Subject: Pocket optical power meter for our fibre crews

Hello,

We supply tools to crews who install and repair fibre and office networks. They now carry a power meter, a red-light fault finder, a network cable tester and a torch. We want one handheld optical power meter that does all four jobs, and we expect to sell 30,000 a year.

It lives in a trouser pocket and is used in one hand, so please stay within 135 x 70 x 35 mm and 150 g. The colour screen should be at least 45 mm across its diagonal. It should read -60 to +5 dBm from 850 to 1625 nm. The red light needs at least 8 mW at the port; our crews are trained laser users. Both optical ports must take FC plugs (IEC 61754-13, M8 x 0.75 nut), SC and ST, all with 2.5 mm ferrules.

The cable tester must check all eight wires through standard RJ45 plugs and survive a live outlet at 57 V. Its far-end piece must travel with the meter and not drop out.

Work is at -10 to +50 °C in dusty cabinets, but dry. The optical ports need protection that cannot get lost and opens with a thumb, under 10 N. Dust must not get in round the keys.

It charges by USB-C, indoors. A charge should last 16 hours of measuring with the screen lit, or 8 hours with everything switched on. Our depot must be able to change the battery with a screwdriver.

We can pay 40 euros each, ex works. We assume you have the usual instrument maker's resources: machining, sheet-metal work, plastics and rubber moulding, board assembly, and outside suppliers for castings, extrusions, printing, plating, painting and catalogue parts.

Regards,
Product manager, installation tools

## Design

**What has to share one pocket**

The bulky contents are a screen, a battery, two optical ports and two RJ45 jacks, one of them in the far-end piece (the remote). Hand loads are small: plugs pushed in and pulled out, keys, a cover and the remote's catch. Thickness and mass are the tight limits.

**Decisions**

1. **Battery above the remote, not behind it.** The remote is 16.4 mm thick, because its jack alone is 11.5 mm. From back to front the case holds 0.3 mm clearance, the remote, a 1.5 mm dock wall, a 2.6 mm gap for the board's components, the 1.2 mm board, 4 mm for keys and display, and a 2 mm face: 28 mm. Fascia and keys add 2.9 mm. A 6 mm cell stacked behind the remote would make 36.9 mm, over the limit. End to end, the two fit in a body 121 mm long.

2. **A pouch cell.** A 34 x 51.5 x 6 mm lithium cell weighs 22 g and holds 1.2 Ah x 3.7 V = 4.4 Wh. Two AA cells at about 23 g each would take the meter from 129 to 153 g. The pouch is taped into a ribbed bay and plugged in, so the depot undoes four screws to change it.

3. **Optical ports at the top, cable sockets at the foot.** The ports stand 16 mm apart, with the torch between them and toward the user. RJ45 and USB-C share the foot. Putting the jack at the top too would spread the cover across the whole width and crowd the plugs.

4. **One port shape for three plugs.** Separate adaptors would mean loose pieces for every plug type. A fixed FC barrel shuts out SC: its mouth lies 7.4 mm above the ferrule's stop, while an SC ferrule may stand only 1.5 mm out of its housing, so it would end 5.9 mm short. The FC barrel therefore unscrews. The boss under it rises only 1.2 mm above the stop, and the ferrule gets there.

5. **Meter port.** A bought split sleeve, 3.2 x 5 mm, floats in a brass nose and centres the ferrule. The ferrule stops on a pressed-in holder, 0.6 mm before the photodiode's window. The diode is InGaAs, 800 to 1700 nm. At about 0.85 A/W, its response at 1310 nm, -60 dBm gives 0.85 nA and +5 dBm gives 2.7 mA, so the amplifier switches between four feedback resistors. An earthed steel can covers it.

6. **Locator port.** A bought 650 nm, 10 mW module comes aligned and welded to its own sleeve. Aligning a bare laser to a fibre core would need a station of our own. A monitor diode holds the light steady.

7. **Optical plug forces go into the case.** Both receptacles are nutted through a 1.5 mm port plate that sits in grooves in both shells. A brass bracket behind it earths the ports and stands on the board. The plate has only 0.05 mm of play each way in its grooves, so the shells, and not the solder joints alone, take a hard pull on an optical plug.

8. **A hinged cover.** Two tethered caps would dangle and need two hands. The cover turns 120° on two 2 x 10 mm pins until its heel lies on a ledge of the back shell. A bead under its tab clicks into the front shell. The 25° ramp on the bead lets a thumbnail free it.

9. **A passive remote.** A remote with its own controller would need power and cost more. Eight different resistors joined at a star let the meter identify each wire by voltage. A 10 kΩ resistor guards each wire: 57 V across two of them drives at most 57 / 20,000 = 2.9 mA, or 0.08 W each. The price aim settles this.

10. **Remote in a dock in the back.** Ribs on one side let it enter one way round only. An arm moulded into the back shell catches them. The arm bends about 0.9 mm over 14.6 mm and is 1.45 mm thick at its root: strain 1.5 x 1.45 x 0.9 / 14.6² = 0.9 %, under half the 2 % or so at which ABS yields. Its life in daily use is to be tested.

11. **One silicone keypad.** Six switches with separate caps would add parts. One mat carries all six keys on folding skirts, and carbon pills close contacts on the board after 0.9 mm.

12. **A waisted body with separate grips.** The body is 61 mm wide at the screen and 54 mm at the fingers. Textured black grips are trapped between the shells, with no screws or glue.

**How the pieces are made at 30,000 a year**

- **Shells and cover:** injection-moulded ABS, painted silver. Shell walls are nominally 2 mm, with at least 1° of draft on the outer sides. Aluminium castings would need machining and have 2.6 times the density.
- **Fascia, grips, port plate, remote case and lid:** black ABS, unpainted. Of these, only the grip needs a slide, for the slots behind its tabs.
- **Keypad:** compression-moulded 30 Shore A silicone, with the pills laid in the mould.
- **Receptacles, FC barrels, diode holder:** brass turned from bar and nickel plated, for the fine threads and the path to earth. Press fits are masked in plating.
- **Bracket and can:** stamped and bent brass and steel, tinned.
- **Lens and foam frames:** laser-cut 1 mm acrylic and die-cut foam.
- **Boards:** FR4, with the main board's components on one side and the key contacts on the other.
- **Bought:** display, cell, photodiode, laser module, sleeve, torch LED, jacks, USB-C socket, pills, nuts, pins and screws.

**Order of assembly**

1. Drop the sleeve into the meter receptacle and press in the diode holder.
2. Nut both receptacles through port plate and bracket. Bond in photodiode, laser module and torch; screw on the barrels.
3. Solder jack, port group and can to the board. Add foam and display, and solder the display's tail.
4. Glue fascia and lens to the front shell.
5. Lay in the second foam frame, the keypad and the board; drive four board screws.
6. Set the grips' tabs in their notches.
7. Tape the cell into the back shell, plug it in, close the case and drive four screws.
8. Fit the cover and press in its pins.
9. Close the remote round its board and click it into the dock.
10. Calibrate and test every function.

**Against the brief**

- **Size:** met, about 121 x 61 x 31 mm over keys and grips, within 135 x 70 x 35 mm.
- **Mass:** met, 129 g of 150 g.
- **Screen:** met; 31.7 x 39.6 mm is 50.7 mm across the diagonal, over the 45 mm asked.
- **Running time:** 4.4 Wh / 0.15 W = 29 hours measuring, and 4.4 / 0.37 = 12 hours with everything on, before losses. The brief asks for 16 and 8; to be tested, also at -10 °C.
- **Optical range:** the diode spans the wavelengths, but the lowest level isn't shown. At 850 nm it gives only about 0.2 A/W, so 0.2 nA at -60 dBm. Amplifier offset and dark current at +50 °C must be worked out against that; to be tested at calibration.
- **Red light:** estimated at 9.5 mW or more up to +50 °C; to be tested. At this power it is a class 3B source and must be labelled and handled as one. The torch shines out beside this port, so a stray key press could put the beam in someone's eyes. Before release the laser needs a lock against unintended starts and the other safeguards that IEC 60825-1 asks of class 3B.
- **FC, SC and ST:** FC and SC met for fit, with 0.3 mm to spare for the shortest SC ferrule; ST has still to be checked against IEC 61754-2. Only FC is locked; SC and ST are held by the sleeve's grip, and the removed barrel is loose and can be lost, so it needs a tether.
- **Eight wires and 57 V:** the guard resistors are sized above, but the remote's own eight must be sized for the same live outlet; to be tested at both ends.
- **Remote stays in:** estimated release 7 to 15 N; to be tested.
- **Cover:** captive. Opening force is estimated at 6 N; to be tested. It has no spring and must be shut by hand.
- **Dust:** not met round the keys. They stand 0.3 mm clear of their holes, and the mat lies 3 mm behind the face, held by five posts, so dust can pass over its edge into the case. Before release a continuous seal must close this path, and is to be tested. The cover shields the ports from dust but does not seal them.
- **Temperature:** to be tested as a whole.
- **USB-C charging:** the case has the socket's opening, but socket and charging circuit aren't in the model yet; to be tested.
- **Battery change:** met; with the cover open, it takes four screws, a plug and tape that peels.
- **Price:** not costed; parts and labour at 30,000 a year must be added up against the 40 euros. The passive remote, single keypad, shared port design and moulded case serve it.
- **Still open:** the keys need an estimated 2.5 to 4 N and have no click. That is stiff, and comes from skirts about 0.5 mm thick, which must become thinner. The model still has these skirts, and does not yet have the seal round the keys, the barrels' tethers or the laser's lock and other safeguards.

design.py (build123d, millimetres) builds the pieces and their assembly, and ends with product, the parts list, where each made piece names the folder of its shop programs. Its other words: bodies: what moves as one, the first standing still; joins: how the copies of a body hold; joints: a tree, each at 0 in the pose drawn; after: joints that move first; holds_by: the pair that keeps a setting, or hand, or load; stops: copies that meet at the end of a range; cables: drawn only; order: each copy with the way it comes from, and how far; show: about six seconds of the product at work; stands: false if it is held, hung or bolted down; comes_out: pulls right out; limbs: a latch, tab or flap that bends as part of its piece; yearly: how many are made in a year; spec: the ratings, loads, sizes and flows of such a product. Part 1 of 2:

FILE: design.py
"""Handheld optical power meter with fault locator, cable tester and torch."""

import math
from functools import cache

from build123d import *


# Case frame: x across, y up from the foot, z toward the user, z = 0 where the shells meet.
FACE = 14  # half the thickness
WALL, DRAFT, RIB_DRAFT, PLAY, RIB, RIB_HIGH = 2, 1, 0.6, 0.15, 1, 3
CEILING = FACE - WALL
LIP, LIP_HIGH, LIP_END = 0.9, 1.5, 106
# Right half of the case: rim x, y; edge of the flat face x, y; knee, the height at which the bevel turns in
CASE = [(17.1, 0, 17.1, 3, 11.5), (23.2, 4.1, 18, 5.4, 10), (28.9, 17.3, 21, 15, 9.5), (29.3, 26, 22.3, 25, 9.5), (29.8, 42, 23.2, 42, 9.5),
        (30.5, 70, 24.9, 70, 9.5), (30.6, 88, 25.4, 86, 9.5), (30, 98, 24.4, 98, 9.5), (29.1, 103, 23.5, 103.5, 10), (19, 119.9, 21.2, 112, 13.5),
        (0, 120.9, 0, 112.4, 13.5)]
CASE_CORNERS = (0, 1, 2, 8, 9)
WAIST = [(32, 13.8), (28.5, 18), (24.9, 24.6), (22.9, 32.3), (22, 41), (21.8, 50), (22.1, 57), (22.9, 64.2), (24.9, 74.3), (27.7, 82.7), (32.5, 95)]

GRIP = [(29.4, 16, 21, 16, 9.5), (27.9, 23.3, 21.9, 23.3, 9.5), (27.1, 29, 22.1, 29, 10), (27.6, 34.8, 22.3, 34.8, 10), (28.7, 40.6, 22.6, 40.6, 10.5),
        (29.5, 48, 22.8, 48, 10.5), (29.7, 59, 23, 59, 10.5), (29.8, 70, 23.6, 70, 10), (30.3, 80, 24.8, 80, 9.5), (30.6, 92, 25.1, 92, 9.5)]
GRIP_WALL, GRIP_HOLLOW, GRIP_SPINE, GRIP_SEAM = 2.2, (26, 79), 2.4, 0.25  # the seam lets the drafted shells slide in between the grips
GRIP_TABS, TAB_NECK, TAB_THICK, TAB_HEAD = (28, 52, 76), 7, 2, (10, 1.5)
# The grip seen from the side (y, z): its edge is a narrow land, not a feather
GRIP_EDGE = [(19.3, 0), (21, 5), (26, 9.6), (35, 13), (50, 14.6), (65, 13.7), (78, 11.4), (84, 7.5), (87.2, 0)]
KNURL_ROWS, KNURL_COLUMNS, PIP_R, PIP_HIGH = 60, 11, 0.55, 0.25

# Fascia: x, y and the width of its bevel
FASCIA = [(10.6, 5.8, 2.6), (14.9, 5.8, 2.6), (18, 14.3, 2.6), (19.6, 25.6, 2.6), (19.4, 35.7, 2.6), (18.5, 48, 0.8), (19, 59, 0.4), (20.9, 67, 0.4),
          (22.4, 75.4, 0.4), (22.8, 85, 0.4), (21.5, 96.8, 0.4), (19.8, 105.8, 0.4), (18.5, 108.4, 0.4), (15.8, 109.7, 0.4), (0, 110.3, 0.4),
          (-15.8, 109.7, 0.4), (-18.5, 108.4, 0.4), (-19.8, 105.8, 0.4), (-21.5, 96.8, 0.4), (-22.8, 85, 0.4), (-22.4, 75.4, 0.4), (-20.4, 64.2, 0.4),
          (-14.8, 47.5, 0.5), (-9.7, 35.7, 1.5), (-4.1, 25.6, 2.4), (3.2, 14.9, 2.6)]
FASCIA_CORNERS = (0, 1, 11, 13, 15, 17)
FASCIA_SEAT, FASCIA_THICK = 13.3, 2.3
FASCIA_TOP = FASCIA_SEAT + FASCIA_THICK
LENS_FOOT, LENS_BELLY, LENS_SHOULDER, LENS_CROWN, LENS_THICK = (16.4, 60.4), (20, 84), (17.2, 105.3), 106.2, 1
LENS_PLAY, SCREEN_Y = 0.2, 83.5
DISPLAY, DISPLAY_Y, DISPLAY_VIEW = (37.7, 51.3, 2.6), 80.7, (31.7, 39.6)
DISPLAY_BAY, DISPLAY_RIBS = [size + 2 * PLAY for size in DISPLAY[:2]], (58, 103)
FOAM_WINDOW, SCREEN = ([size + 2 * margin for size in DISPLAY_VIEW] for margin in (PLAY, 2 * PLAY))
TAIL_WIDE, TAIL_LONG = 12, 4.5
FOAM, FOAM_SQUEEZED, FOAM_R = 1, 0.7, 0.5

# Key holes: corners (along, across, radius) in a frame turned by the slant
KEY_SLANT = 26
KEYS = {"dB": [(13.7, 39.5, 3.5), (13.2, 31.8, 3.7), (29.8, 30.7, 2), (32.6, 39.3, 2.8)],
        "wavelength": [(13.7, 30.5, 3.2), (17.4, 16.1, 1.5), (22.3, 15.3, 1.6), (29.9, 29.6, 2.3)],
        "REF": [(-3.5, 39.5, 2), (-4.7, 33.7, 2), (4.4, 34.2, 2), (4.8, 39.6, 2)],
        "VFL": [(-4.9, 32.7, 2), (-5.9, 26.8, 2), (4.9, 27.5, 2), (5.1, 33.1, 2)],
        "RJ45": [(-5.9, 25.8, 2), (-6.7, 19.7, 2), (5.1, 20.3, 2), (5.4, 26.4, 2)],
        "power": [(-5.9, 18.6, 2), (-6.1, 12.6, 2), (5.2, 7.2, 2), (5.4, 19.2, 2)]}
KEY_PLAY, KEY_PROUD, KEY_EDGE = 0.3, 1.3, 0.7
KEY_TRAVEL, KEY_FOOT, STEM_D = 0.9, 3, 3.2  # the foot is where a key meets its skirt, over the stem's end
MAT = [(-12.5, 7.8), (1.4, 7.8), (1.4, 18.8), (15.4, 18.8), (15.4, 49.8), (-13.5, 49.8), (-14.5, 40.5), (-20.3, 36.5), (-20.7, 30), (-17.3, 16.5)]
MAT_THICK, MAT_POSTS = 1, [(-2, 47), (-7.5, 36), (13.8, 20.3), (-13.9, 11), (-0.3, 17.5)]
PILL_D, PILL_THICK, POST_D, AIRWAY = 3, 0.5, 1.6, (1, 0.3)
SKIRT, SKIRT_OUT = 0.53, 0.45  # wall, and foot out from the key's hole; in 30 Shore A the skirts fold at 2.5 to 4 N, without a click

COVER_HALF, COVER_Y, COVER_R = 15.7, 114, 1.6
COVER_WALL, COVER_ROOT, TAB_LIFT = 1.3, 1.1, 3  # the wall, what it gains toward the hinge, the degrees that it springs
COVER_TAB, THUMB_NOTCH, NOTCH_MOUTH = (6.6, 5, 112.6), (7, 5.3, 112), (7.8, 6, 111.3)  # half widths at root and tip, y of the tip
NOTCH_FLOOR, BEAD_Y, BEAD_LONG, BEAD_CATCH, BEAD_RAMP = 12.6, 113, 6, 0.35, 25
HINGE_Y, HINGE_Z, KNUCKLE_D, LUG, CHEEK = 113, -10, 4.4, 4.5, 1.8
PIN_D, PIN_LONG, PIN_TIGHT, PIN_PLAY = 2, 10, 0.05, 0.15
COVER_SWING, LEDGE_Y, HEEL = 120, 110.3, 3  # the open cover lies on the back shell's ledge, from HEEL behind the pins outward
WELL, HINGE = COVER_HALF + 0.2, Plane((0, HINGE_Y, HINGE_Z), (0, 1, 0), (1, 0, 0))

PLATE_Y, PLATE_THICK, PORT_X, TORCH_Z, TORCH_D = 109, 1.5, 8, 5, 5
LEAD_Y, LEAD_PITCH, LEAD_BEND = 102, 2, 1.2
# Ports, with z = 0 on the port plate. The bare nose takes SC (IEC 61754-4) and ST plugs: an SC ferrule stands 1.5 or more out of its housing
FERRULE_D, FERRULE_STOP, NOSE_D, NOSE_TOP, NOSE_LIP, NOSE_MOUTH = 2.5, 1.8, 4.4, 7.5, 0.5, 2.6
BOSS_THREAD, BOSS_PITCH, BOSS_TOP = 11, 0.5, FERRULE_STOP + 1.2
SHANK_D, SHANK_PITCH, SHANK, SHANK_FLATS, SHANK_BORE, LEAD_IN = 8, 0.75, 5, 7.2, 6, 0.3
SLEEVE_D, SLEEVE_LONG, SLEEVE_BORE, NOSE_PASS = 3.2, 5, 3.3, 4.6
HOLDER_TIGHT, HOLDER_ROOF, HOLDER_BORE, APERTURE, DIODE_SEAT = 0.03, 0.5, 4.8, 1.5, -1.5
# Screw-on FC barrel to IEC 61754-13: the ferrule's stop lies 7.4 below its mouth
FC_D, FC_PITCH, FC_BORE, FC_DEEP, FC_KEY, BARREL_TOP = 8, 0.75, 6.2, 3.7, 2.2, FERRULE_STOP + 7.4
COLLAR_D, COLLAR_FOOT, COLLAR_TOP, RELIEF_D, RELIEF = 13, 0.2, BOSS_TOP + 1, 7, 1.1
PORT_HOLE = (SHANK_D + 0.2, SHANK_FLATS + 0.1, 2.8)  # long, wide, corner radius
# Bracket that earths the ports and stands them on the board, and the can over the amplifier
BRACKET_THICK, BRACKET_HALF, BRACKET_REAR, WING, LEG_Y, TORCH_NOTCH = 0.5, 15, -6, (3.9, 3.5), 104.3, 6.4
CAN_THICK, CAN_X, CAN_Y, CAN_ROOF, CAN_LEGS = 0.3, (3.2, 15.6), (80, 103), -1.5, (84, 99)
CAN_LIFT, CAN_SHOULDER = 0.5, 1.8  # the can's rim clears the tracks under it: it stands on a shoulder at each leg, within the leg's pad
LEG_WIDE, LEG_HOLE = 1, 1.3

BOARD_Z, BOARD_THICK = 6.8, 1.2
BOARD_TOP = BOARD_Z + BOARD_THICK
MAT_Z = -KEY_TRAVEL - PILL_THICK  # in the keypad's frame, whose z = 0 is the stems' end
STEM_Z = BOARD_TOP - MAT_Z
BOARD_SIDE = [(16.2, 2.8), (17.9, 4.8), (17.9, 18.5), (20.6, 22), (20.6, 31), (19.4, 39), (19.4, 74), (24.4, 81), (24.4, 87.5), (19.4, 92), (19.4, 106)]
USB_X, USB_MOUTH, USB_EDGE, USB_SHELL, USB_PLUG = -9, 0.8, 2, (8.94, 3.26), (12.35, 6.5)  # USB-C socket, and the largest plug's body
BOARD = [(USB_X - 6, 2.8), (USB_X - 5.6, USB_EDGE), (USB_X + 5.6, USB_EDGE), (USB_X + 6, 2.8), *BOARD_SIDE, *[(-x, y) for x, y in BOARD_SIDE[::-1]]]
BOARD_SCREWS = [(2.6, 22.5), (-10, 46), (21.2, 84), (-21.2, 84)]
CASE_SCREWS = [(side * x, y) for x, y in ((20.6, 14.8), (23.5, 96)) for side in (1, -1)]
SCREW_D, BOARD_SCREW_LONG, CASE_SCREW_LONG = 2, 6, 8
PILOT, CLEAR, BOSS_D, HEAD_BORE, HEAD_SEAT = 1.6, 2.2, 4.2, 4.2, 1.6
# RJ45 jack to IEC 60603-7: its face at y = 0, its underside at z = 0
JACK, JACK_X, JACK_Y = (15.3, 17.8, 11.5), 8.7, 0.8
JACK_MOUTH, JACK_SLOTS, JACK_CATCH, JACK_FLOOR = (11.9, 6.8), (6.3, 4.06), 2.4, 1
JACK_PEGS, PEG_D = [(-5.715, 7.62), (5.715, 7.62)], 3.2
JACK_PINS, PIN_HOLE = [((3.5 - k) * 1.27, 13.97 + k % 2 * 2.54) for k in range(8)], 0.8
LEADS = [(x + (k - (count - 1) / 2) * LEAD_PITCH, LEAD_Y) for x, count in ((PORT_X, 3), (-PORT_X, 3), (0, 2)) for k in range(count)]
LEGS = [*((side * (BRACKET_HALF - BRACKET_THICK / 2), LEG_Y) for side in (1, -1)),
        *((x, y) for x in (CAN_X[0] + CAN_THICK / 2, CAN_X[1] - CAN_THICK / 2) for y in CAN_LEGS)]
CELL, CELL_Y, CELL_PLUG, CELL_TAPE, BAY_RIB = (34, 51.5, 6), 76.5, (-11, 61), 4.5, (24, 1.2)

# Remote of the cable tester and its dock in the back
REMOTE_WALL, REMOTE_BOARD, REMOTE_BOARD_Z = 1.2, (17, 1.5, 18.3), 2.4  # board: width, front and rear edge
REMOTE_WIDE, REMOTE_LONG, REMOTE_R = 20.3, 19.7, 1.5
REMOTE_RIM = REMOTE_BOARD_Z + BOARD_THICK + JACK[2] + 0.1
REMOTE_EAR, KEY_RIB, KEY_RIBS = (1, 9), (1.4, 1.8), (-6.9, -2.3, 2.3, 6.9)  # ears: proud, wide; ribs: wide, proud
DOCK_Y, DOCK_WALL, DOCK, SCOOP = 31, 1.5, (REMOTE_WIDE + 0.7, REMOTE_LONG + 0.8), (36, 13, 8)
DOCK_FLOOR, REMOTE_Y = REMOTE_RIM + REMOTE_WALL + 2 * PLAY - FACE, DOCK_Y - DOCK[1] / 2 + 0.2
LATCH_WIDE, LATCH_THICK, LATCH_BARB, LATCH_GAP, LATCH_SWING = 12, 1.1, 1, 1.6, 5.5
LATCH_Y, LATCH_Z = REMOTE_Y + REMOTE_LONG + 0.3 + KEY_RIB[1], -11  # the arm's face, and the top of the ribs that it catches
LATCH_WINDOW = (LATCH_Y - LATCH_BARB - 1.3, LATCH_Y + 0.3)


def block(x, y, z, draft=0, r=0):
    """A box over the spans x and y that narrows from z[0] to z[1], with corners of radius r."""
    with BuildPart() as part:
        with BuildSketch(Plane((sum(x) / 2, sum(y) / 2, z[0]), (1, 0, 0), (0, 0, z[1] - z[0]))) as sketch:
            Rectangle(abs(x[1] - x[0]), abs(y[1] - y[0]))
            if r:
                fillet(sketch.vertices(), r)
        extrude(amount=abs(z[1] - z[0]), taper=draft)
    return part.part


def posts(spots, d, z, draft=0):
    """Round posts or pins that narrow from z[0] to z[1]."""
    high = abs(z[1] - z[0])
    planes = [Plane((x, y, z[0]), z_dir=(0, 0, z[1] - z[0])) for x, y in spots]
    if draft:
        return [Solid.make_cone(d / 2, d / 2 - high * math.tan(math.radians(draft)), high, plane) for plane in planes]
    return [Solid.make_cylinder(d / 2, high, plane) for plane in planes]


def about(middle, width):
    return middle - width / 2, middle + width / 2


def both(shape):
    """The shape and its twin on the other side of the case."""
    return [shape, shape.mirror(Plane.YZ)]


def inset(points, steps):
    """An anticlockwise ring of points, each moved inward by its step."""
    ring = [Vector(p[0], p[1]) for p in points]
    ways = [((p - a).normalized(), (b - p).normalized()) for a, p, b in zip(ring[-1:] + ring, ring, ring[1:] + ring)]
    return [p + Vector(-u.Y - v.Y, u.X + v.X) * step / (1 + u.dot(v)) for p, (u, v), step in zip(ring, ways, steps)]


def loop(points, corners, z=0):
    """A closed outline through the points, smooth between its corners."""
    ring = [p + Vector(0, 0, z) for p in [*points, points[0]]]
    runs = [ring[a:b + 1] for a, b in zip(corners, [*corners[1:], len(points)])]
    return Wire([Edge.make_spline(run) if len(run) > 2 else Edge.make_line(*run) for run in runs])


def whole(rows, corners):
    """Rows and corners of the right half, continued round the left."""
    rows = rows + [(-a, b, -c, d, knee) for a, b, c, d, knee in rows[::-1] if a]
    return rows, sorted({*corners, *(len(rows) - 1 - k for k in corners)})


def hull(rows, corners, wall=0):
    """The front half of a body, bevelled from its rim to its flat face; with a wall, the room inside, which starts below the rim."""
    rows, corners = whole(rows, corners)
    rim, edge = inset(rows, [wall] * len(rows)), inset([r[2:] for r in rows], [0.4 * wall] * len(rows))
    bevels = [Edge.make_bezier(a - (0, 0, wall), a + (b - a) * 0.1 + (0, 0, r[4] - 0.9 * wall), b + (0, 0, FACE - wall)) for a, b, r in zip(rim, edge, rows)]
    return Solid.make_loft([loop([Vector(bevel.geom_adaptor().Value(k / 4)) for bevel in bevels], corners) for k in range(5)])


@cache
def case(wall=0):
    return hull(CASE, CASE_CORNERS, wall)


@cache
def waist(wall=0, draft=DRAFT):
    """The bite for the right grip out of a front half, with its draft; a wall makes it that much deeper."""
    ring = inset([(45, WAIST[0][1]), (45, WAIST[-1][1]), *WAIST[::-1]], [0, 0] + [-wall] * len(WAIST))
    lean = math.tan(math.radians(draft))
    return Solid.make_loft([loop([p + ((FACE - z) * lean, 0) for p in ring], (0, 1, 2, len(ring) - 1), z) for z in (-3, 3 * FACE)])


def rim_band(step, z, end):
    """The case's outline, stepped in from the rim, as a slab that stops short of the shoulders."""
    rows, corners = whole(CASE, CASE_CORNERS)
    with BuildPart() as band:
        extrude(Face(loop(inset(rows, [step] * len(rows)), corners, z[0])), z[1] - z[0], dir=(0, 0, 1))
        add([*both(waist(step)), block((-40, 40), (end, 130), (-5, 5))], mode=Mode.SUBTRACT)
    return band.part


def waist_x(y):
    (a, b), (c, d) = next(pair for pair in zip(WAIST, WAIST[1:]) if pair[1][1] > y)
    return a + (c - a) * (y - b) / (d - b)


def well():
    """The opening between the shoulders, which the cover fills."""
    with BuildPart() as part:
        with BuildSketch(Plane.XY.offset(-3)):
            with Locations((0, COVER_Y + 10)):
                RectangleRounded(2 * WELL + 0.3, 20, COVER_R + 0.3)
        with BuildSketch(Plane.XY.offset(FACE + 1)):
            with Locations((0, COVER_Y + 10)):
                RectangleRounded(2 * WELL, 20, COVER_R + 0.2)
        loft()
    return part.part


def tab_shape(root, tip, y, z):
    return Wire.make_polygon([(-root, COVER_Y + 0.1, z), (-tip, y, z), (tip, y, z), (root, COVER_Y + 0.1, z)])


@cache
def key_shape(name, grow, z):
    """A key's hole in its slanted frame, grown all round."""
    with BuildSketch(Plane.XY.offset(z)) as sketch:
        Polygon(*inset(KEYS[name], [-grow] * 4), align=None)
        for u, v, r in KEYS[name]:
            fillet(sketch.vertices().sort_by_distance((u, v, 0))[0], r + grow)
    return sketch.sketch.face()


def key_middle(name):
    return tuple(key_shape(name, 0, 0).center())[:2]


def key_holes(names, z):
    return [Solid.extrude(key_shape(name, 0, z), (0, 0, 5)).rotate(Axis.Z, KEY_SLANT) for name in names]


def key_top(name):
    return KEY_PROUD + (FASCIA_TOP if name in ("dB", "wavelength") else FACE) - STEM_Z


def fascia_shape(grow, z):
    return loop(inset(FASCIA, [-grow] * len(FASCIA)), FASCIA_CORNERS, z)


def lens_shape(grow=0):
    (a, b), (c, d), (e, f) = LENS_FOOT, LENS_BELLY, LENS_SHOULDER
    with BuildSketch() as sketch:
        with BuildLine():
            Line((-a - grow, b - grow), (a + grow, b - grow))
            for side in (1, -1):
                ThreePointArc((side * (a + grow), b - grow), (side * (c + grow), d), (side * (e + grow), f + grow))
            ThreePointArc((e + grow, f + grow), (0, LENS_CROWN + grow), (-e - grow, f + grow))
        make_face()
        fillet(sketch.vertices(), 1 + grow)
    return sketch.sketch


def tab_lanes(wide, z):
    return [block((18, 28), about(y, wide), z) for y in GRIP_TABS]


def grip_notches():
    return [notch for lane in tab_lanes(TAB_NECK + 0.2, (-3, TAB_THICK / 2)) for notch in both(lane)]


def tab_slots(z):
    """The gaps behind the tabs' heads, in which the shells' wall stands."""
    with BuildPart() as slots:
        add(tab_lanes(TAB_HEAD[0], z))
        add(waist(WALL - PLAY, 0), mode=Mode.INTERSECT)
        add([waist(-GRIP_SEAM, 0), *tab_lanes(TAB_NECK, z)], mode=Mode.SUBTRACT)
    return slots.part


def half_shell(lipped):
    """What both shells share, drawn as a front half: wall, waist, cheeks of the well and the port plate's groove."""
    with BuildPart() as room:
        add(case(WALL))
        add([*both(waist(WALL)), block((-40, 40), (COVER_Y + 3, 130), (-5, 20))], mode=Mode.SUBTRACT)
        add(both(block((WELL - 0.1, WELL + CHEEK + 0.2), (PLATE_Y - PLATE_THICK - RIB, 125), (FACE, -3), RIB_DRAFT)), mode=Mode.SUBTRACT)
        add(block((-WELL - 1, WELL + 1), (DISPLAY_Y + DISPLAY_BAY[1] / 2, PLATE_Y - PLATE_THICK - 0.05), (FACE, CEILING - RIB_HIGH)), mode=Mode.SUBTRACT)
        add(block((-WELL - 1, WELL + 1), (PLATE_Y + 0.05, LEDGE_Y), (FACE, CEILING - RIB_HIGH / 2)), mode=Mode.SUBTRACT)
    with BuildPart() as shell:
        add(case())
        add(both(waist()), mode=Mode.SUBTRACT)
        if lipped:
            add(rim_band(WALL - LIP, (-LIP_HIGH, 0), LIP_END))
        else:
            add(rim_band(WALL - LIP - 0.1, (-1, LIP_HIGH + 0.1), LIP_END + 0.2), mode=Mode.SUBTRACT)
        add([room.part, well(), *grip_notches()], mode=Mode.SUBTRACT)
    return shell.part


def socket_notches():
    """Openings in the front shell's foot for the RJ45 jack, the USB-C socket and the board under it."""
    return [block(about(JACK_X, JACK[0] + 0.5), (-1, 4), (-1, BOARD_Z + PLAY), RIB_DRAFT),
            block(about(USB_X, USB_SHELL[0] + 0.6), (-1, 4), (-1, BOARD_Z + PLAY), RIB_DRAFT),
            block(about(USB_X, 12.8), (USB_EDGE - 0.25, 4), (-1, BOARD_TOP + 0.3), RIB_DRAFT)]


def jack_notch():
    """The back shell's share of the jack's opening."""
    return block(about(JACK_X, JACK[0] + 0.5), (-1, 4), (3, BOARD_Z - JACK[2] - PLAY), RIB_DRAFT)


def head_bores():
    return posts(CASE_SCREWS, HEAD_BORE + 0.2, (-FACE - 1, -HEAD_SEAT), RIB_DRAFT)


def pin_hole(d, x, long):
    """The way of the right hinge pin, from x outward."""
    return Solid.make_cylinder(d / 2, long, HINGE.offset(x))

@cache
def make_front_shell():
    with BuildPart() as inner:
        add(posts(CASE_SCREWS, BOSS_D + 0.4, (FACE, 0), RIB_DRAFT))
        add(posts(BOARD_SCREWS, BOSS_D, (FACE, BOARD_TOP), DRAFT))
        add(posts(MAT_POSTS, POST_D, (FACE, BOARD_TOP + 0.8 * MAT_THICK)))
        add(both(block((TAIL_WIDE / 2 + 2, 16), about(DISPLAY_Y - (DISPLAY_BAY[1] + RIB) / 2, RIB), (FACE, CEILING - RIB_HIGH))))
        for y in DISPLAY_RIBS:  # locate the display sideways
            add(both(block((DISPLAY_BAY[0] / 2, DISPLAY_BAY[0] / 2 + WALL), about(y, RIB), (FACE, CEILING - RIB_HIGH))))
        add(block((-9, 9), (PLATE_Y + 1, COVER_Y), (FACE, NOTCH_FLOOR - 1.5)))  # pad behind the thumb notch
        add(case(WALL / 2), mode=Mode.INTERSECT)
    with BuildPart() as shell:
        add([half_shell(False), inner.part])
        extrude(Face(fascia_shape(PLAY, FASCIA_SEAT)), 2, dir=(0, 0, 1), mode=Mode.SUBTRACT)
        add(Solid.make_loft([tab_shape(*THUMB_NOTCH, NOTCH_FLOOR), tab_shape(*NOTCH_MOUTH, FACE + 0.1)], True), mode=Mode.SUBTRACT)
        add(bead(0.05), mode=Mode.SUBTRACT)
        add(block(about(0, SCREEN[0]), about(SCREEN_Y, SCREEN[1]), (CEILING - 1, FACE)), mode=Mode.SUBTRACT)
        add([*key_holes(KEYS, CEILING - 1), *socket_notches()], mode=Mode.SUBTRACT)
        plug_z = BOARD_Z - (USB_SHELL[1] + USB_PLUG[1]) / 2 - 0.1
        add(block(about(USB_X, USB_PLUG[0] + 0.8), (-1, USB_MOUTH - 0.2), (FACE, plug_z), RIB_DRAFT), mode=Mode.SUBTRACT)  # lets the USB-C plug go right home
        add([*posts(CASE_SCREWS, PILOT + 0.05, (0, CEILING), RIB_DRAFT), *posts(BOARD_SCREWS, PILOT + 0.05, (BOARD_TOP, FACE), RIB_DRAFT)], mode=Mode.SUBTRACT)
    return shell.part


def dock(grow=0):
    """The pocket for the remote, from the back face in, with a bay for key ribs and latch and a finger scoop on each side."""
    z, bay = (-FACE - 0.5, DOCK_FLOOR + grow), 2 * (KEY_RIBS[-1] + grow) + KEY_RIB[0] + 0.8
    with BuildPart() as room:
        add(block(about(0, DOCK[0] + 2 * grow), about(DOCK_Y, DOCK[1] + 2 * grow), z, RIB_DRAFT, REMOTE_R + grow))
        add(block(about(0, bay), (DOCK_Y, LATCH_Y + LATCH_THICK + LATCH_GAP + grow), z, RIB_DRAFT, 0.5 + grow))
        add(block(about(0, SCOOP[0] + 2 * grow), about(DOCK_Y, SCOOP[1] + 2 * grow), (z[0], SCOOP[2] - FACE + grow), 3 * DRAFT, 5 + grow))
    return room.part


def latch_window():
    """The way for the steel that forms the barb's ramp."""
    return block(about(0, LATCH_WIDE + 0.2), LATCH_WINDOW, (BOARD_Z, LATCH_Z - LATCH_BARB - 0.05), RIB_DRAFT)


def latch():
    """The arm that keeps the remote in its dock: its barb has a lead-in, and a 45 degree ramp that lets go at a pull of 7 to 15 N."""
    root, foot, tip = BOARD_Z - 0.1, LATCH_Z + 0.1, LATCH_Y - LATCH_BARB
    with BuildPart() as arm:
        with BuildSketch(Plane.YZ):
            Polygon((LATCH_Y - 0.2, root), (LATCH_Y, foot), (tip, foot - LATCH_BARB), (tip, foot - LATCH_BARB - 0.3), (LATCH_Y, -FACE),
                    (LATCH_Y + LATCH_THICK, -FACE), (LATCH_Y + LATCH_THICK + 0.2, DOCK_FLOOR + 0.5), (LATCH_WINDOW[1] + 0.5, DOCK_FLOOR + 0.5),
                    (LATCH_WINDOW[1] + 0.5, root), align=None)
        extrude(amount=LATCH_WIDE, both=True)
        add(block(about(0, LATCH_WIDE + 0.2), about(LATCH_Y, 10), (BOARD_Z, -FACE - 1), RIB_DRAFT), mode=Mode.INTERSECT)
    return arm.part


@cache
def make_back_shell():
    (long, thick), high = BAY_RIB, (-FACE, CELL[2] - CEILING)
    with BuildPart() as inner:
        add([*posts(CASE_SCREWS, HEAD_BORE + 2.6, (-FACE, 0), RIB_DRAFT), dock(DOCK_WALL)])
        add(both(block(about(CELL[0] / 2 + thick, thick), about(CELL_Y + CELL_TAPE, long), high, RIB_DRAFT)))  # the cell's bay
        add(block(about(0, long), about(CELL_Y + CELL[1] / 2 + thick, thick), high, RIB_DRAFT))
        add(block((0, long / 2), about(CELL_Y - CELL[1] / 2 - thick, thick), high, RIB_DRAFT))
        add(both(block((WELL + 1, 24), about(HINGE_Y, KNUCKLE_D), (-FACE, HINGE_Z + KNUCKLE_D / 2), RIB_DRAFT)))  # bosses round the hinge pins
        add(case(WALL / 2).mirror(Plane.XY) + block(about(0, 40), about(DOCK_Y, 40), (-1, BOARD_Z)), mode=Mode.INTERSECT)
    with BuildPart() as shell:
        add([half_shell(True).mirror(Plane.XY), inner.part])
        add(block(about(USB_X, USB_SHELL[0] + 0.3), (USB_MOUTH - 0.3, USB_EDGE - 0.05), (0, BOARD_Z - USB_SHELL[1] - 0.2), RIB_DRAFT))  # tongue under the USB-C socket
        add(block((-WELL, WELL), (LEDGE_Y, 125), (-FACE - 1, -8)), mode=Mode.SUBTRACT)  # room for the knuckle
        add(both(pin_hole(PIN_D - PIN_TIGHT, WELL - 1, PIN_LONG)), mode=Mode.SUBTRACT)
        add([*head_bores(), *posts(CASE_SCREWS, CLEAR, (-FACE, 1))], mode=Mode.SUBTRACT)
        rim = LATCH_WINDOW[0] - RIB, LATCH_WINDOW[1] + RIB
        add(block(about(0, LATCH_WIDE + 0.2 + 2 * RIB), rim, (DOCK_FLOOR + 0.5, BOARD_Z - 0.1)))  # a rim up to the board, which shuts the latch's window
        add([jack_notch(), dock(), latch_window()], mode=Mode.SUBTRACT)
        add(latch())
    return shell.part


@cache
def make_fascia():
    with BuildPart() as fascia:
        extrude(Face(fascia_shape(0, FASCIA_SEAT)), FACE - FASCIA_SEAT, dir=(0, 0, 1))
        add(Solid.make_loft([fascia_shape(0, FACE), loop(inset(FASCIA, [p[2] for p in FASCIA]), FASCIA_CORNERS, FASCIA_TOP)]))
        with BuildSketch(Plane.XY.offset(FASCIA_TOP - LENS_THICK)):
            add(lens_shape(LENS_PLAY))
        extrude(amount=2, mode=Mode.SUBTRACT)
        add(block(about(0, SCREEN[0]), about(SCREEN_Y, SCREEN[1]), (CEILING, FASCIA_TOP)), mode=Mode.SUBTRACT)
        add(key_holes(("dB", "wavelength"), CEILING), mode=Mode.SUBTRACT)
    return fascia.part


def make_lens():
    with BuildPart() as lens:
        with BuildSketch():
            add(lens_shape())
        extrude(amount=LENS_THICK)
    return lens.part


def grip_body(wall=0):
    return hull(GRIP, (0, len(GRIP) - 1), wall)


def knurl():
    """Round pips in rows and columns over the grip's outer face."""
    skin = grip_body().faces().sort_by(Axis.X)[-1]
    pip = Solid.make_sphere(PIP_R, Plane((0, 0, PIP_HIGH - PIP_R), (0, 0, -1), (1, 0, 0)))
    places = [skin.location_at((row + 0.5) / KNURL_ROWS, (column + 0.5) / KNURL_COLUMNS) for row in range(KNURL_ROWS) for column in range(KNURL_COLUMNS)]
    return [pip.moved(at) for at in places if at.position.X > waist_x(at.position.Y) + 1.5]


@cache
def make_grip():
    with BuildPart() as hollow:  # cored out beside a spine
        add(grip_body(GRIP_WALL))
        add(block((10, 40), GRIP_HOLLOW, (0, 20)), mode=Mode.INTERSECT)
        split(bisect_by=Plane((min(WAIST)[0], 0, GRIP_SPINE / 2)).rotated((0, -2 * DRAFT, 0)))
    with BuildPart() as tabs:  # their heads lie behind the shells' wall
        with BuildSketch(*[Plane((waist_x(y) + WALL, y, 0), (0, 1, 0), (-1, 0, 0)) for y in GRIP_TABS]):
            Rectangle(TAB_HEAD[0], TAB_THICK)
        extrude(amount=8, taper=RIB_DRAFT)
        add(waist(WALL + TAB_HEAD[1], 0), mode=Mode.INTERSECT)
        add(tab_slots((-TAB_THICK, TAB_THICK)), mode=Mode.SUBTRACT)
    with BuildPart() as grip:
        add(grip_body())
        add(waist(-GRIP_SEAM, 0), mode=Mode.INTERSECT)
        with BuildSketch(Plane.YZ):
            with BuildLine():
                Spline(*GRIP_EDGE, *[(y, -z) for y, z in GRIP_EDGE[-2:0:-1]], periodic=True)
            make_face()
        extrude(amount=40, both=True, mode=Mode.INTERSECT)
        add(hollow.part, mode=Mode.SUBTRACT)
        add(knurl())
        mirror(about=Plane.XY)
        add(tabs.part)
    return grip.part


def bead(grow=0):
    """The ridge behind the cover's tab, which clicks into a groove: a lead-in below, a shallow ramp above."""
    tip, back, low = COVER_TAB[2] - 3 * grow, NOTCH_FLOOR + 0.05, NOTCH_FLOOR - BEAD_CATCH - grow
    end = BEAD_Y + (back - low) / math.tan(math.radians(BEAD_RAMP))
    with BuildPart() as ridge:
        with BuildSketch(Plane.YZ):
            Polygon((tip, back), (BEAD_Y, low), (end, back), (end, back + 0.5), (tip, back + 0.5), align=None)
        extrude(amount=BEAD_LONG / 2 + 6 * grow, both=True)
    return ridge.part


def cover_outline():
    """The cover seen from the front, as a prism; only its front wall has round corners and the tab."""
    ends = [(-COVER_HALF, COVER_Y), (COVER_HALF, COVER_Y), (COVER_HALF - 0.1, 124), (0.1 - COVER_HALF, 124)]
    with BuildPart() as outline:
        with BuildSketch() as front:
            Polygon(*ends, align=None)
            fillet(front.vertices().group_by(Axis.Y)[0], COVER_R)
        extrude(amount=FACE + 1)
        with BuildSketch():
            Polygon(*ends, align=None)
        extrude(amount=-FACE - 1)
        extrude(Face(tab_shape(*COVER_TAB, NOTCH_FLOOR + 0.05)), FACE + 0.95 - NOTCH_FLOOR, dir=(0, 0, 1))
    return outline.part


@cache
def make_port_cover():
    r, ledge = KNUCKLE_D / 2, LEDGE_Y - HINGE_Y
    with BuildSketch() as heel:  # drawn open: the knuckle clears the ledge, and the heel lies flat on it
        Polygon((0, 0), (-r, 0), (ledge, -HEEL), (ledge, -12), (-8, -12), (-8, 6), (0, 6), align=None)
    with BuildSketch() as knuckle:
        Circle(r)
        Polygon((0, -1), (3.5, -0.5), (4.2, r + 0.3), (0, r), align=None)
    with BuildPart() as cover:
        add(case() - case(COVER_WALL))
        add((case() - case(COVER_WALL).translate((0, 0, -COVER_ROOT))).mirror(Plane.XY))
        add(cover_outline(), mode=Mode.INTERSECT)
        add(bead())
        with BuildSketch(HINGE):
            add(heel.sketch, rotation=COVER_SWING)
        extrude(amount=WELL, both=True, mode=Mode.SUBTRACT)
        with BuildSketch(HINGE):  # the rear wall is the knuckle's outer half
            add(knuckle.sketch)
            Polygon((-3, -0.3), (1.5, 0), (4.3, 2), (4.3, 4), (-3, 4), align=None, mode=Mode.SUBTRACT)
        extrude(amount=COVER_HALF - 0.1, both=True)
        with BuildSketch(HINGE.offset(COVER_HALF - LUG), HINGE.offset(0.1 - COVER_HALF)):  # a whole lug at each end
            add(knuckle.sketch)
        extrude(amount=LUG - 0.1)
        add(both(pin_hole(PIN_D + PIN_PLAY, COVER_HALF - LUG, PIN_LONG)), mode=Mode.SUBTRACT)
    return cover.part


def make_hinge_pin():  # its outer half is grooved, and bites into the back shell; drawn plain
    with BuildPart() as pin:
        Cylinder(PIN_D / 2, PIN_LONG, align=(Align.CENTER, Align.CENTER, Align.MIN))
        chamfer(pin.edges().filter_by(GeomType.CIRCLE), 0.2)
    return pin.part


def key_cone(name, *levels):
    return Solid.make_loft([key_shape(name, grow, z).outer_wire() for grow, z in levels], True)


def key_hollow(name, wall):
    """The room under a key, inside a skirt of that wall."""
    return key_cone(name, (SKIRT_OUT - wall, MAT_Z), (SKIRT_OUT - wall, MAT_Z + MAT_THICK), (-KEY_PLAY - wall, KEY_FOOT))


def key(name):
    """A key on its skirt."""
    with BuildPart() as part:
        extrude(key_shape(name, -KEY_PLAY, KEY_FOOT), key_top(name) - KEY_FOOT, dir=(0, 0, 1))
        fillet(part.edges().group_by(Axis.Z)[-1], KEY_EDGE)
        add(key_cone(name, (SKIRT_OUT, MAT_Z + MAT_THICK), (-KEY_PLAY, KEY_FOOT)))
    return part.part


@cache
def make_keypad():
    """In the keys' slanted frame."""
    with BuildPart() as keypad:
        with BuildSketch(Plane.XY.offset(MAT_Z).rotated((0, 0, -KEY_SLANT))) as mat:
            Polygon(*MAT, align=None)
            fillet(mat.vertices(), 1)
            with Locations(*BOARD_SCREWS[:2]):
                Circle(BOSS_D / 2 + 0.05, mode=Mode.SUBTRACT)
        extrude(amount=MAT_THICK)
        with BuildSketch(Plane.XY.offset(MAT_Z)):  # lets the air pass from key to key
            with BuildLine():
                Polyline(*map(key_middle, KEYS))
            trace(line_width=AIRWAY[0])
        extrude(amount=AIRWAY[1], mode=Mode.SUBTRACT)
        add([key(name) for name in KEYS])
        add([key_hollow(name, SKIRT) for name in KEYS], mode=Mode.SUBTRACT)  # leaves the thin skirts
        add(posts(map(key_middle, KEYS), STEM_D, (KEY_FOOT, 0)))  # stems for the pills
    return keypad.part


def make_pill():
    return posts([(0, 0)], PILL_D, (0, -PILL_THICK))[0]


def make_foam_frame():
    with BuildPart() as frame:
        with BuildSketch():
            with Locations((0, DISPLAY_Y)):
                RectangleRounded(*DISPLAY_BAY, FOAM_R)
            with Locations((0, SCREEN_Y)):
                RectangleRounded(*FOAM_WINDOW, FOAM_R, mode=Mode.SUBTRACT)
        extrude(amount=FOAM)
    return frame.part


def make_display():
    foot, back = DISPLAY_Y - DISPLAY[1] / 2, BOARD_TOP + FOAM_SQUEEZED
    with BuildPart() as display:
        add(block(about(0, DISPLAY[0]), about(DISPLAY_Y, DISPLAY[1]), (back, back + DISPLAY[2])))
        add(block(about(0, TAIL_WIDE), (foot - 0.2, foot), (BOARD_TOP, back + 1)))  # flex tail
        add(block(about(0, TAIL_WIDE), (foot - TAIL_LONG, foot), (BOARD_TOP, BOARD_TOP + 0.2)))
    return display.part


def port_holes():
    """Their flats keep the receptacles from turning."""
    return [block(about(x, PORT_HOLE[0]), about(0, PORT_HOLE[1]), (-5, 1), r=PORT_HOLE[2]) for x in (PORT_X, -PORT_X)]


def make_port_plate():
    """Its z is the ports' axis, its y points to the back."""
    with BuildPart() as plate:
        add(block(about(0, 2 * COVER_HALF), about(0, 2 * (CEILING - PLAY)), (0, -PLATE_THICK)))
        chamfer(plate.edges().filter_by(Axis.X).group_by(Axis.Z)[0], 0.5)  # leads into the shells' grooves
        add([*port_holes(), *posts([(0, -TORCH_Z)], TORCH_D + 0.2, (-5, 1))], mode=Mode.SUBTRACT)
    return plate.part


def channel(plane, wide, high, thick, long):
    """Sheet that lies on the plane's x axis, with both edges bent up along its y."""
    with BuildPart() as part:
        with BuildSketch(plane):
            with Locations((0, high)):
                RectangleRounded(wide, 2 * high, 2 * thick)
                RectangleRounded(wide - 2 * thick, 2 * (high - thick), thick, mode=Mode.SUBTRACT)
                Rectangle(wide, high, align=(Align.CENTER, Align.MIN), mode=Mode.SUBTRACT)
        extrude(amount=long)
    return part.part


def make_port_bracket():
    """In the case's frame. Both nuts clamp it behind the port plate; its wings sit on the board, with a leg through it."""
    t, face, (long, high) = BRACKET_THICK, PLATE_Y - PLATE_THICK, WING
    with BuildPart() as bracket:
        add(channel(Plane((0, face, BOARD_Z), (1, 0, 0), (0, 0, -1)), 2 * BRACKET_HALF, long, t, high))
        add(block(about(0, 2 * BRACKET_HALF - 4 * t), (face - t, face), (BRACKET_REAR, BOARD_Z)))
        add(both(block((BRACKET_HALF - t, BRACKET_HALF), about(LEG_Y, LEG_WIDE), (BOARD_Z, BOARD_TOP))))
        add([PORT_FRAME * hole for hole in port_holes()], mode=Mode.SUBTRACT)
        add(PORT_FRAME * block(about(0, TORCH_NOTCH), (TORCH_NOTCH / 2 - TORCH_Z, -FACE), (-5, 1), r=TORCH_NOTCH / 2 - 0.2), mode=Mode.SUBTRACT)
    return bracket.part


def make_screen_can():
    """In the case's frame: a roof and three walls; the meter's receptacle stands in the open end."""
    t, high, (left, right), (foot, top) = CAN_THICK, BOARD_Z - CAN_LIFT - CAN_ROOF, CAN_X, CAN_Y
    with BuildPart() as end:
        add(channel(Plane((left + 4 * t, top, CAN_ROOF), (0, 1, 0), (1, 0, 0)), 2 * (top - foot), high, t, right - left - 8 * t))
        add(block(CAN_X, CAN_Y, (CAN_ROOF, BOARD_Z)), mode=Mode.INTERSECT)
    with BuildPart() as can:
        add([channel(Plane(((left + right) / 2, top, CAN_ROOF), (1, 0, 0), (0, -1, 0)), right - left, high, t, top - foot - 3 * t), end.part])
        add([block(about(x, t), about(y, CAN_SHOULDER), (BOARD_Z - CAN_LIFT, BOARD_Z)) for x, y in LEGS[2:]])
        add([block(about(x, t), about(y, LEG_WIDE), (BOARD_Z, BOARD_TOP)) for x, y in LEGS[2:]])
    return can.part


def turned(*profile):
    with BuildPart() as part:
        with BuildSketch(Plane.XZ):
            Polygon(*[(d / 2, z) for d, z in profile], align=None)
        revolve(axis=Axis.Z)
    return part.part

def receptacle(*front):
    """A threaded shank with flats, and a threaded boss for the FC barrel; front: the profile from the boss's top to the seat in the bore."""
    c = LEAD_IN
    with BuildPart() as part:
        add(turned((SHANK_BORE, FERRULE_STOP), (SHANK_BORE, -SHANK), (SHANK_D - 2 * c, -SHANK), (SHANK_D, c - SHANK), (SHANK_D, 0), (BOSS_THREAD, 0),
                   (BOSS_THREAD, BOSS_TOP - c), (BOSS_THREAD - 2 * c, BOSS_TOP), *front))
        add([block(about(0, 20), (side * SHANK_FLATS / 2, side * 10), (-10, 0)) for side in (1, -1)], mode=Mode.SUBTRACT)
    return part.part


def make_meter_receptacle():
    """The split sleeve floats in its nose, between the lip and the diode holder."""
    c, lip = LEAD_IN / 2, NOSE_TOP - NOSE_LIP
    return receptacle((NOSE_D, BOSS_TOP), (NOSE_D, NOSE_TOP - c), (NOSE_D - 2 * c, NOSE_TOP), (NOSE_MOUTH + 4 * c, NOSE_TOP), (NOSE_MOUTH, NOSE_TOP - 2 * c),
                      (NOSE_MOUTH, lip), (SLEEVE_BORE, lip), (SLEEVE_BORE, FERRULE_STOP))


def make_locator_receptacle():
    """The laser module brings its own nose."""
    return receptacle((NOSE_PASS, BOSS_TOP), (NOSE_PASS, FERRULE_STOP))


def make_diode_holder():
    """A cup round the photodiode; its end is the ferrule's stop."""
    d, c, roof = SHANK_BORE + HOLDER_TIGHT, LEAD_IN / 2, FERRULE_STOP - HOLDER_ROOF
    return turned((HOLDER_BORE, DIODE_SEAT), (d, DIODE_SEAT), (d, FERRULE_STOP - 2 * c), (d - 4 * c, FERRULE_STOP), (APERTURE, FERRULE_STOP), (APERTURE, roof), (HOLDER_BORE, roof))


def make_fc_barrel():
    """Its knurled collar screws down on a receptacle's boss."""
    c, floor, neck = LEAD_IN, BARREL_TOP - FC_DEEP, COLLAR_TOP + RELIEF
    with BuildPart() as barrel:
        add(turned((BOSS_THREAD, COLLAR_FOOT), (COLLAR_D, COLLAR_FOOT), (COLLAR_D, COLLAR_TOP), (RELIEF_D, COLLAR_TOP), (RELIEF_D, neck), (FC_D, neck),
                   (FC_D, BARREL_TOP - c), (FC_D - 2 * c, BARREL_TOP), (FC_BORE, BARREL_TOP), (FC_BORE, floor), (NOSE_PASS, floor), (NOSE_PASS, BOSS_TOP), (BOSS_THREAD, BOSS_TOP)))
        add(block(about(0, FC_KEY), (-FC_D, 0), (floor, BARREL_TOP)), mode=Mode.SUBTRACT)  # key slot
    return barrel.part


def leaded(steps, reach, circle, count):
    """A can of (diameter, from, to) steps, with its leads bent over to the board and cut flush with it; the middle lead of three is the case's."""
    base, bend = min(s[1] for s in steps), LEAD_Y - PLATE_Y
    starts = [(-circle / 2, 0), *[(0, -circle / 2)] * (count - 2), (circle / 2, 0)]
    with BuildPart() as part:
        for d, low, high in steps:
            add(posts([(0, 0)], d, (low, high)))
        for k, (x, y) in enumerate(starts):
            with BuildLine():
                FilletPolyline((x, y, base), (x, y, bend), ((k - (count - 1) / 2) * LEAD_PITCH, -reach, bend), radius=LEAD_BEND)
            with BuildSketch(Plane((x, y, base))):
                Circle(0.225)
            sweep()
    return part.part


def make_photodiode():
    return leaded([(5.4, DIODE_SEAT - 0.8, DIODE_SEAT), (4.7, DIODE_SEAT, DIODE_SEAT + 2.7)], BOARD_TOP, 2.54, 3)


def make_laser_module():  # TO-56 laser, lens and captive split sleeve, which its maker aligns while lit and welds
    with BuildPart() as module:
        add(leaded([(5.6, -5.4, -4.2), (SHANK_BORE - 0.1, -4.2, FERRULE_STOP), (NOSE_D, FERRULE_STOP, NOSE_TOP)], BOARD_TOP, 2, 3))
        add(posts([(0, 0)], FERRULE_D, (FERRULE_STOP, NOSE_TOP)), mode=Mode.SUBTRACT)
    return module.part


def make_torch_led():
    with BuildPart() as led:
        add(leaded([(5.8, -PLATE_THICK - 1, -PLATE_THICK), (TORCH_D, -PLATE_THICK, 7.6 - PLATE_THICK)], BOARD_TOP - TORCH_Z, 2.54, 2))
        fillet(led.edges().sort_by(Axis.Z)[-1], 2.4)
    return led.part


def make_sleeve():
    with BuildPart() as sleeve:
        with BuildSketch():
            Circle(SLEEVE_D / 2)
            Circle(FERRULE_D / 2, mode=Mode.SUBTRACT)
            Rectangle(0.4, 2, align=(Align.CENTER, Align.MIN), mode=Mode.SUBTRACT)
        extrude(amount=SLEEVE_LONG)
    return sleeve.part


def make_nut():
    with BuildPart() as nut:
        with BuildSketch():
            RegularPolygon(5, 6, major_radius=False)
            Circle(SHANK_D / 2, mode=Mode.SUBTRACT)
        extrude(amount=2)
    return nut.part


def make_screw(long):
    with BuildPart() as screw:
        with BuildSketch(Plane.XZ):
            r = SCREW_D / 2
            Polygon((0, -long), (0.2, -long), (r, 1.6 - long), (r, 0), (1.9, 0), (1.9, 0.95), (1.3, 1.65), (0, 1.65), align=None)
        revolve(axis=Axis.Z)
        with BuildSketch(Plane.XY.offset(0.7)):
            Rectangle(2, 0.5)
            Rectangle(0.5, 2)
        extrude(amount=1, mode=Mode.SUBTRACT)
    return screw.part


def make_jack():
    with BuildPart() as jack:
        add(block(about(0, JACK[0]), (0, JACK[1]), (0, JACK[2])))
        roof, (latch_slot, handle_slot) = JACK_FLOOR + JACK_MOUTH[1], JACK_SLOTS
        for wide, y, z in ((JACK_MOUTH[0], (0, JACK_CATCH + 6.4), roof), (latch_slot, (0, 11), roof + 1.5), (handle_slot, (0, 11), roof + 3), (latch_slot, (JACK_CATCH, 11), roof + 3)):
            add(block(about(0, wide), y, (JACK_FLOOR, z)), mode=Mode.SUBTRACT)  # plug, latch, its handle, and the room behind the catch
        add([*posts(JACK_PEGS, PEG_D - 0.1, (0, -2)), *posts(JACK_PINS, 0.5, (0, -2))])
    return jack.part


def make_main_board():
    with BuildPart() as board:
        with BuildSketch():
            Polygon(*BOARD, align=None)
            with Locations(*BOARD_SCREWS):
                Circle(CLEAR / 2, mode=Mode.SUBTRACT)
            with Locations(*[(JACK_X - x, JACK_Y + y) for x, y in JACK_PEGS]):
                Circle(PEG_D / 2, mode=Mode.SUBTRACT)
            with Locations(*LEADS, *[(JACK_X - x, JACK_Y + y) for x, y in JACK_PINS]):
                Circle(PIN_HOLE / 2, mode=Mode.SUBTRACT)
            with Locations(*LEGS):
                Circle(LEG_HOLE / 2, mode=Mode.SUBTRACT)
        extrude(amount=BOARD_THICK)
    return board.part


def make_cell():
    with BuildPart() as cell:
        with Locations((0, CELL_TAPE / 2, CELL[2] / 2)):
            Box(CELL[0], CELL[1] - CELL_TAPE, CELL[2])
        fillet(cell.edges().filter_by(Axis.Y), 1.8)
        with Locations((0, (CELL_TAPE - CELL[1]) / 2, CELL[2] / 2)):
            Box(CELL[0] - 1.5, CELL_TAPE, 3.6)  # protection board under its tape
    return cell.part


def remote_room():
    return block(about(0, REMOTE_WIDE + 0.2 - 2 * REMOTE_WALL), (REMOTE_WALL - 0.1, REMOTE_LONG - REMOTE_WALL + 0.2), (REMOTE_RIM, REMOTE_WALL), RIB_DRAFT, 0.3)


def remote_mouth():
    return block(about(0, JACK[0] + 0.4), (-1, 2), (REMOTE_RIM, REMOTE_BOARD_Z + BOARD_THICK - 0.1), RIB_DRAFT)


def make_remote_case():
    with BuildPart() as remote:
        add(block(about(0, REMOTE_WIDE + 0.2), (-0.1, REMOTE_LONG + 0.2), (REMOTE_RIM, 0), RIB_DRAFT, REMOTE_R))
        add([remote_room(), remote_mouth()], mode=Mode.SUBTRACT)
        add(both(block((REMOTE_BOARD[0] / 2 - 0.8, REMOTE_WIDE / 2 - 0.8), (0.8, REMOTE_LONG - 0.6), (0.5, REMOTE_BOARD_Z))))  # ledges for the board
        for x in KEY_RIBS:  # they go into the dock one way round only, and the latch catches their ends
            add(block(about(x, KEY_RIB[0]), (REMOTE_LONG - 0.6, LATCH_Y - REMOTE_Y - 0.1), (DOCK_FLOOR - LATCH_Z, 0), RIB_DRAFT))
    return remote.part


def make_remote_lid():
    with BuildPart() as lid:
        add(block(about(0, REMOTE_WIDE + 0.2), (-0.1, REMOTE_LONG + 0.2), (0, REMOTE_WALL), r=REMOTE_R))
        add(both(block((JACK[0] / 2 + 0.1, REMOTE_WIDE / 2 - REMOTE_WALL + 0.05), (REMOTE_WALL + 0.1, REMOTE_LONG - REMOTE_WALL), (0, -1.5))))  # locating ribs
        add(block(about(0, REMOTE_WIDE + 0.2 + 2 * REMOTE_EAR[0]), about(DOCK_Y - REMOTE_Y, REMOTE_EAR[1]), (0, REMOTE_WALL), r=0.8))  # ears for finger and thumb
    return lid.part


def make_remote_board():
    wide, front, rear = REMOTE_BOARD
    with BuildPart() as board:
        add(block(about(0, wide), (front, rear), (0, BOARD_THICK)))
        add([*posts(JACK_PEGS, PEG_D, (0, 2)), *posts(JACK_PINS, PIN_HOLE, (0, 2))], mode=Mode.SUBTRACT)
    return board.part


UPRIGHT = Rot(90, 0, 0)
PORT_FRAME = Pos(0, PLATE_Y, 0) * Rot(-90, 0, 0)
PORTS = UPRIGHT * PORT_FRAME
METER, LOCATOR = PORTS * Pos(PORT_X, 0), PORTS * Pos(-PORT_X, 0)
SLANTED = UPRIGHT * Pos(0, 0, STEM_Z) * Rot(0, 0, KEY_SLANT)
FROM_BEHIND = Rot(0, 180, 0)
REMOTE = UPRIGHT * Pos(0, REMOTE_Y, DOCK_FLOOR) * FROM_BEHIND

if __name__ == "__main__":
    grip, foam, pill, jack, nut, pin, barrel = make_grip(), make_foam_frame(), make_pill(), make_jack(), make_nut(), make_hinge_pin(), make_fc_barrel()
    board_screw, case_screw = make_screw(BOARD_SCREW_LONG), make_screw(CASE_SCREW_LONG)
    squeeze = (FOAM - FOAM_SQUEEZED) / 2
    assembly = Compound(children=[
        UPRIGHT * make_front_shell(),  # Front shell-1
        UPRIGHT * make_back_shell(),  # Back shell-1
        UPRIGHT * make_fascia(),  # Fascia-1
        UPRIGHT * Pos(0, 0, FASCIA_TOP - LENS_THICK) * make_lens(),  # Lens-1
        *[UPRIGHT * Rot(0, turn, 0) * grip for turn in (0, 180)],  # Grip
        UPRIGHT * make_port_cover(),  # Port cover-1
        *[UPRIGHT * Pos(0, HINGE_Y, HINGE_Z) * Rot(0, turn, 0) * Pos(0, 0, COVER_HALF - LUG) * pin for turn in (90, -90)],  # Hinge pin
        SLANTED * make_keypad(),  # Keypad-1
        *[SLANTED * Pos(*key_middle(name)) * pill for name in KEYS],  # Carbon pill
        *[UPRIGHT * Pos(0, 0, z - squeeze) * foam for z in (BOARD_TOP, CEILING - FOAM_SQUEEZED)],  # Foam frame
        UPRIGHT * make_display(),  # Display-1
        UPRIGHT * Pos(0, 0, BOARD_Z) * make_main_board(),  # Main board-1
        UPRIGHT * Pos(JACK_X, JACK_Y, BOARD_Z) * FROM_BEHIND * jack,  # RJ45 jack-1
        PORTS * make_port_plate(),  # Port plate-1
        METER * make_meter_receptacle(),  # Meter receptacle-1
        LOCATOR * make_locator_receptacle(),  # Locator receptacle-1
        *[port * barrel for port in (METER, LOCATOR)],  # FC barrel
        UPRIGHT * make_port_bracket(),  # Port bracket-1
        *[port * Pos(0, 0, -PLATE_THICK - BRACKET_THICK) * FROM_BEHIND * nut for port in (METER, LOCATOR)],  # Panel nut
        METER * Pos(0, 0, FERRULE_STOP) * make_sleeve(),  # Ceramic sleeve-1
        METER * make_diode_holder(),  # Diode holder-1
        METER * make_photodiode(),
        UPRIGHT * make_screen_can(),  # Screen can-1
        LOCATOR * make_laser_module(),  # Laser module-1
        PORTS * Pos(0, -TORCH_Z) * make_torch_led(),  # Torch LED-1
        UPRIGHT * Pos(0, CELL_Y, -CEILING) * make_cell(),  # Cell-1
        *[UPRIGHT * Pos(x, y, BOARD_Z) * FROM_BEHIND * board_screw for x, y in BOARD_SCREWS],  # Board screw
        *[UPRIGHT * Pos(x, y, -HEAD_SEAT) * FROM_BEHIND * case_screw for x, y in CASE_SCREWS],  # Case screw
        REMOTE * make_remote_case(),  # Remote case-1
        REMOTE * Pos(0, 0, REMOTE_RIM) * make_remote_lid(),  # Remote lid-1
        REMOTE * Pos(0, 0, REMOTE_BOARD_Z) * make_remote_board(),  # Remote board-1
        REMOTE * Pos(0, 0, REMOTE_BOARD_Z + BOARD_THICK) * jack,  # RJ45 jack-2
    ])


def spot(x, y, z):
    """A point of the case frame, as the meter stands."""
    return [x, -z, y]


def made(name, material, finish):
    return {name: {"folder": name.lower().replace(" ", "_"), "material": material, "finish": finish}}


def copies(name, count):
    return [f"{name}-{k + 1}" for k in range(count)]


def key_limb(name):
    box, (u, v) = key_shape(name, -KEY_PLAY, 0).bounding_box(), key_middle(name)
    return {"name": f"{name} key", "of": "Keypad-1", "box": [[box.min.X, box.min.Y, -0.02], [box.max.X, box.max.Y, key_top(name) + 0.1]],
            "at": (SLANTED * Pos(u - KEY_TRAVEL / math.radians(1), v, KEY_FOOT)).position, "axis": SLANTED.y_axis.direction, "range": [0, 1],
            "with": [f"Carbon pill-{list(KEYS).index(name) + 1}"]}


FRONT, BACK, UP, DOWN = [0, -1, 0], [0, 1, 0], [0, 0, 1], [0, 0, -1]
SILVER, BLACK = "#c4c4c4 paint", "#2a2a2a plastic"
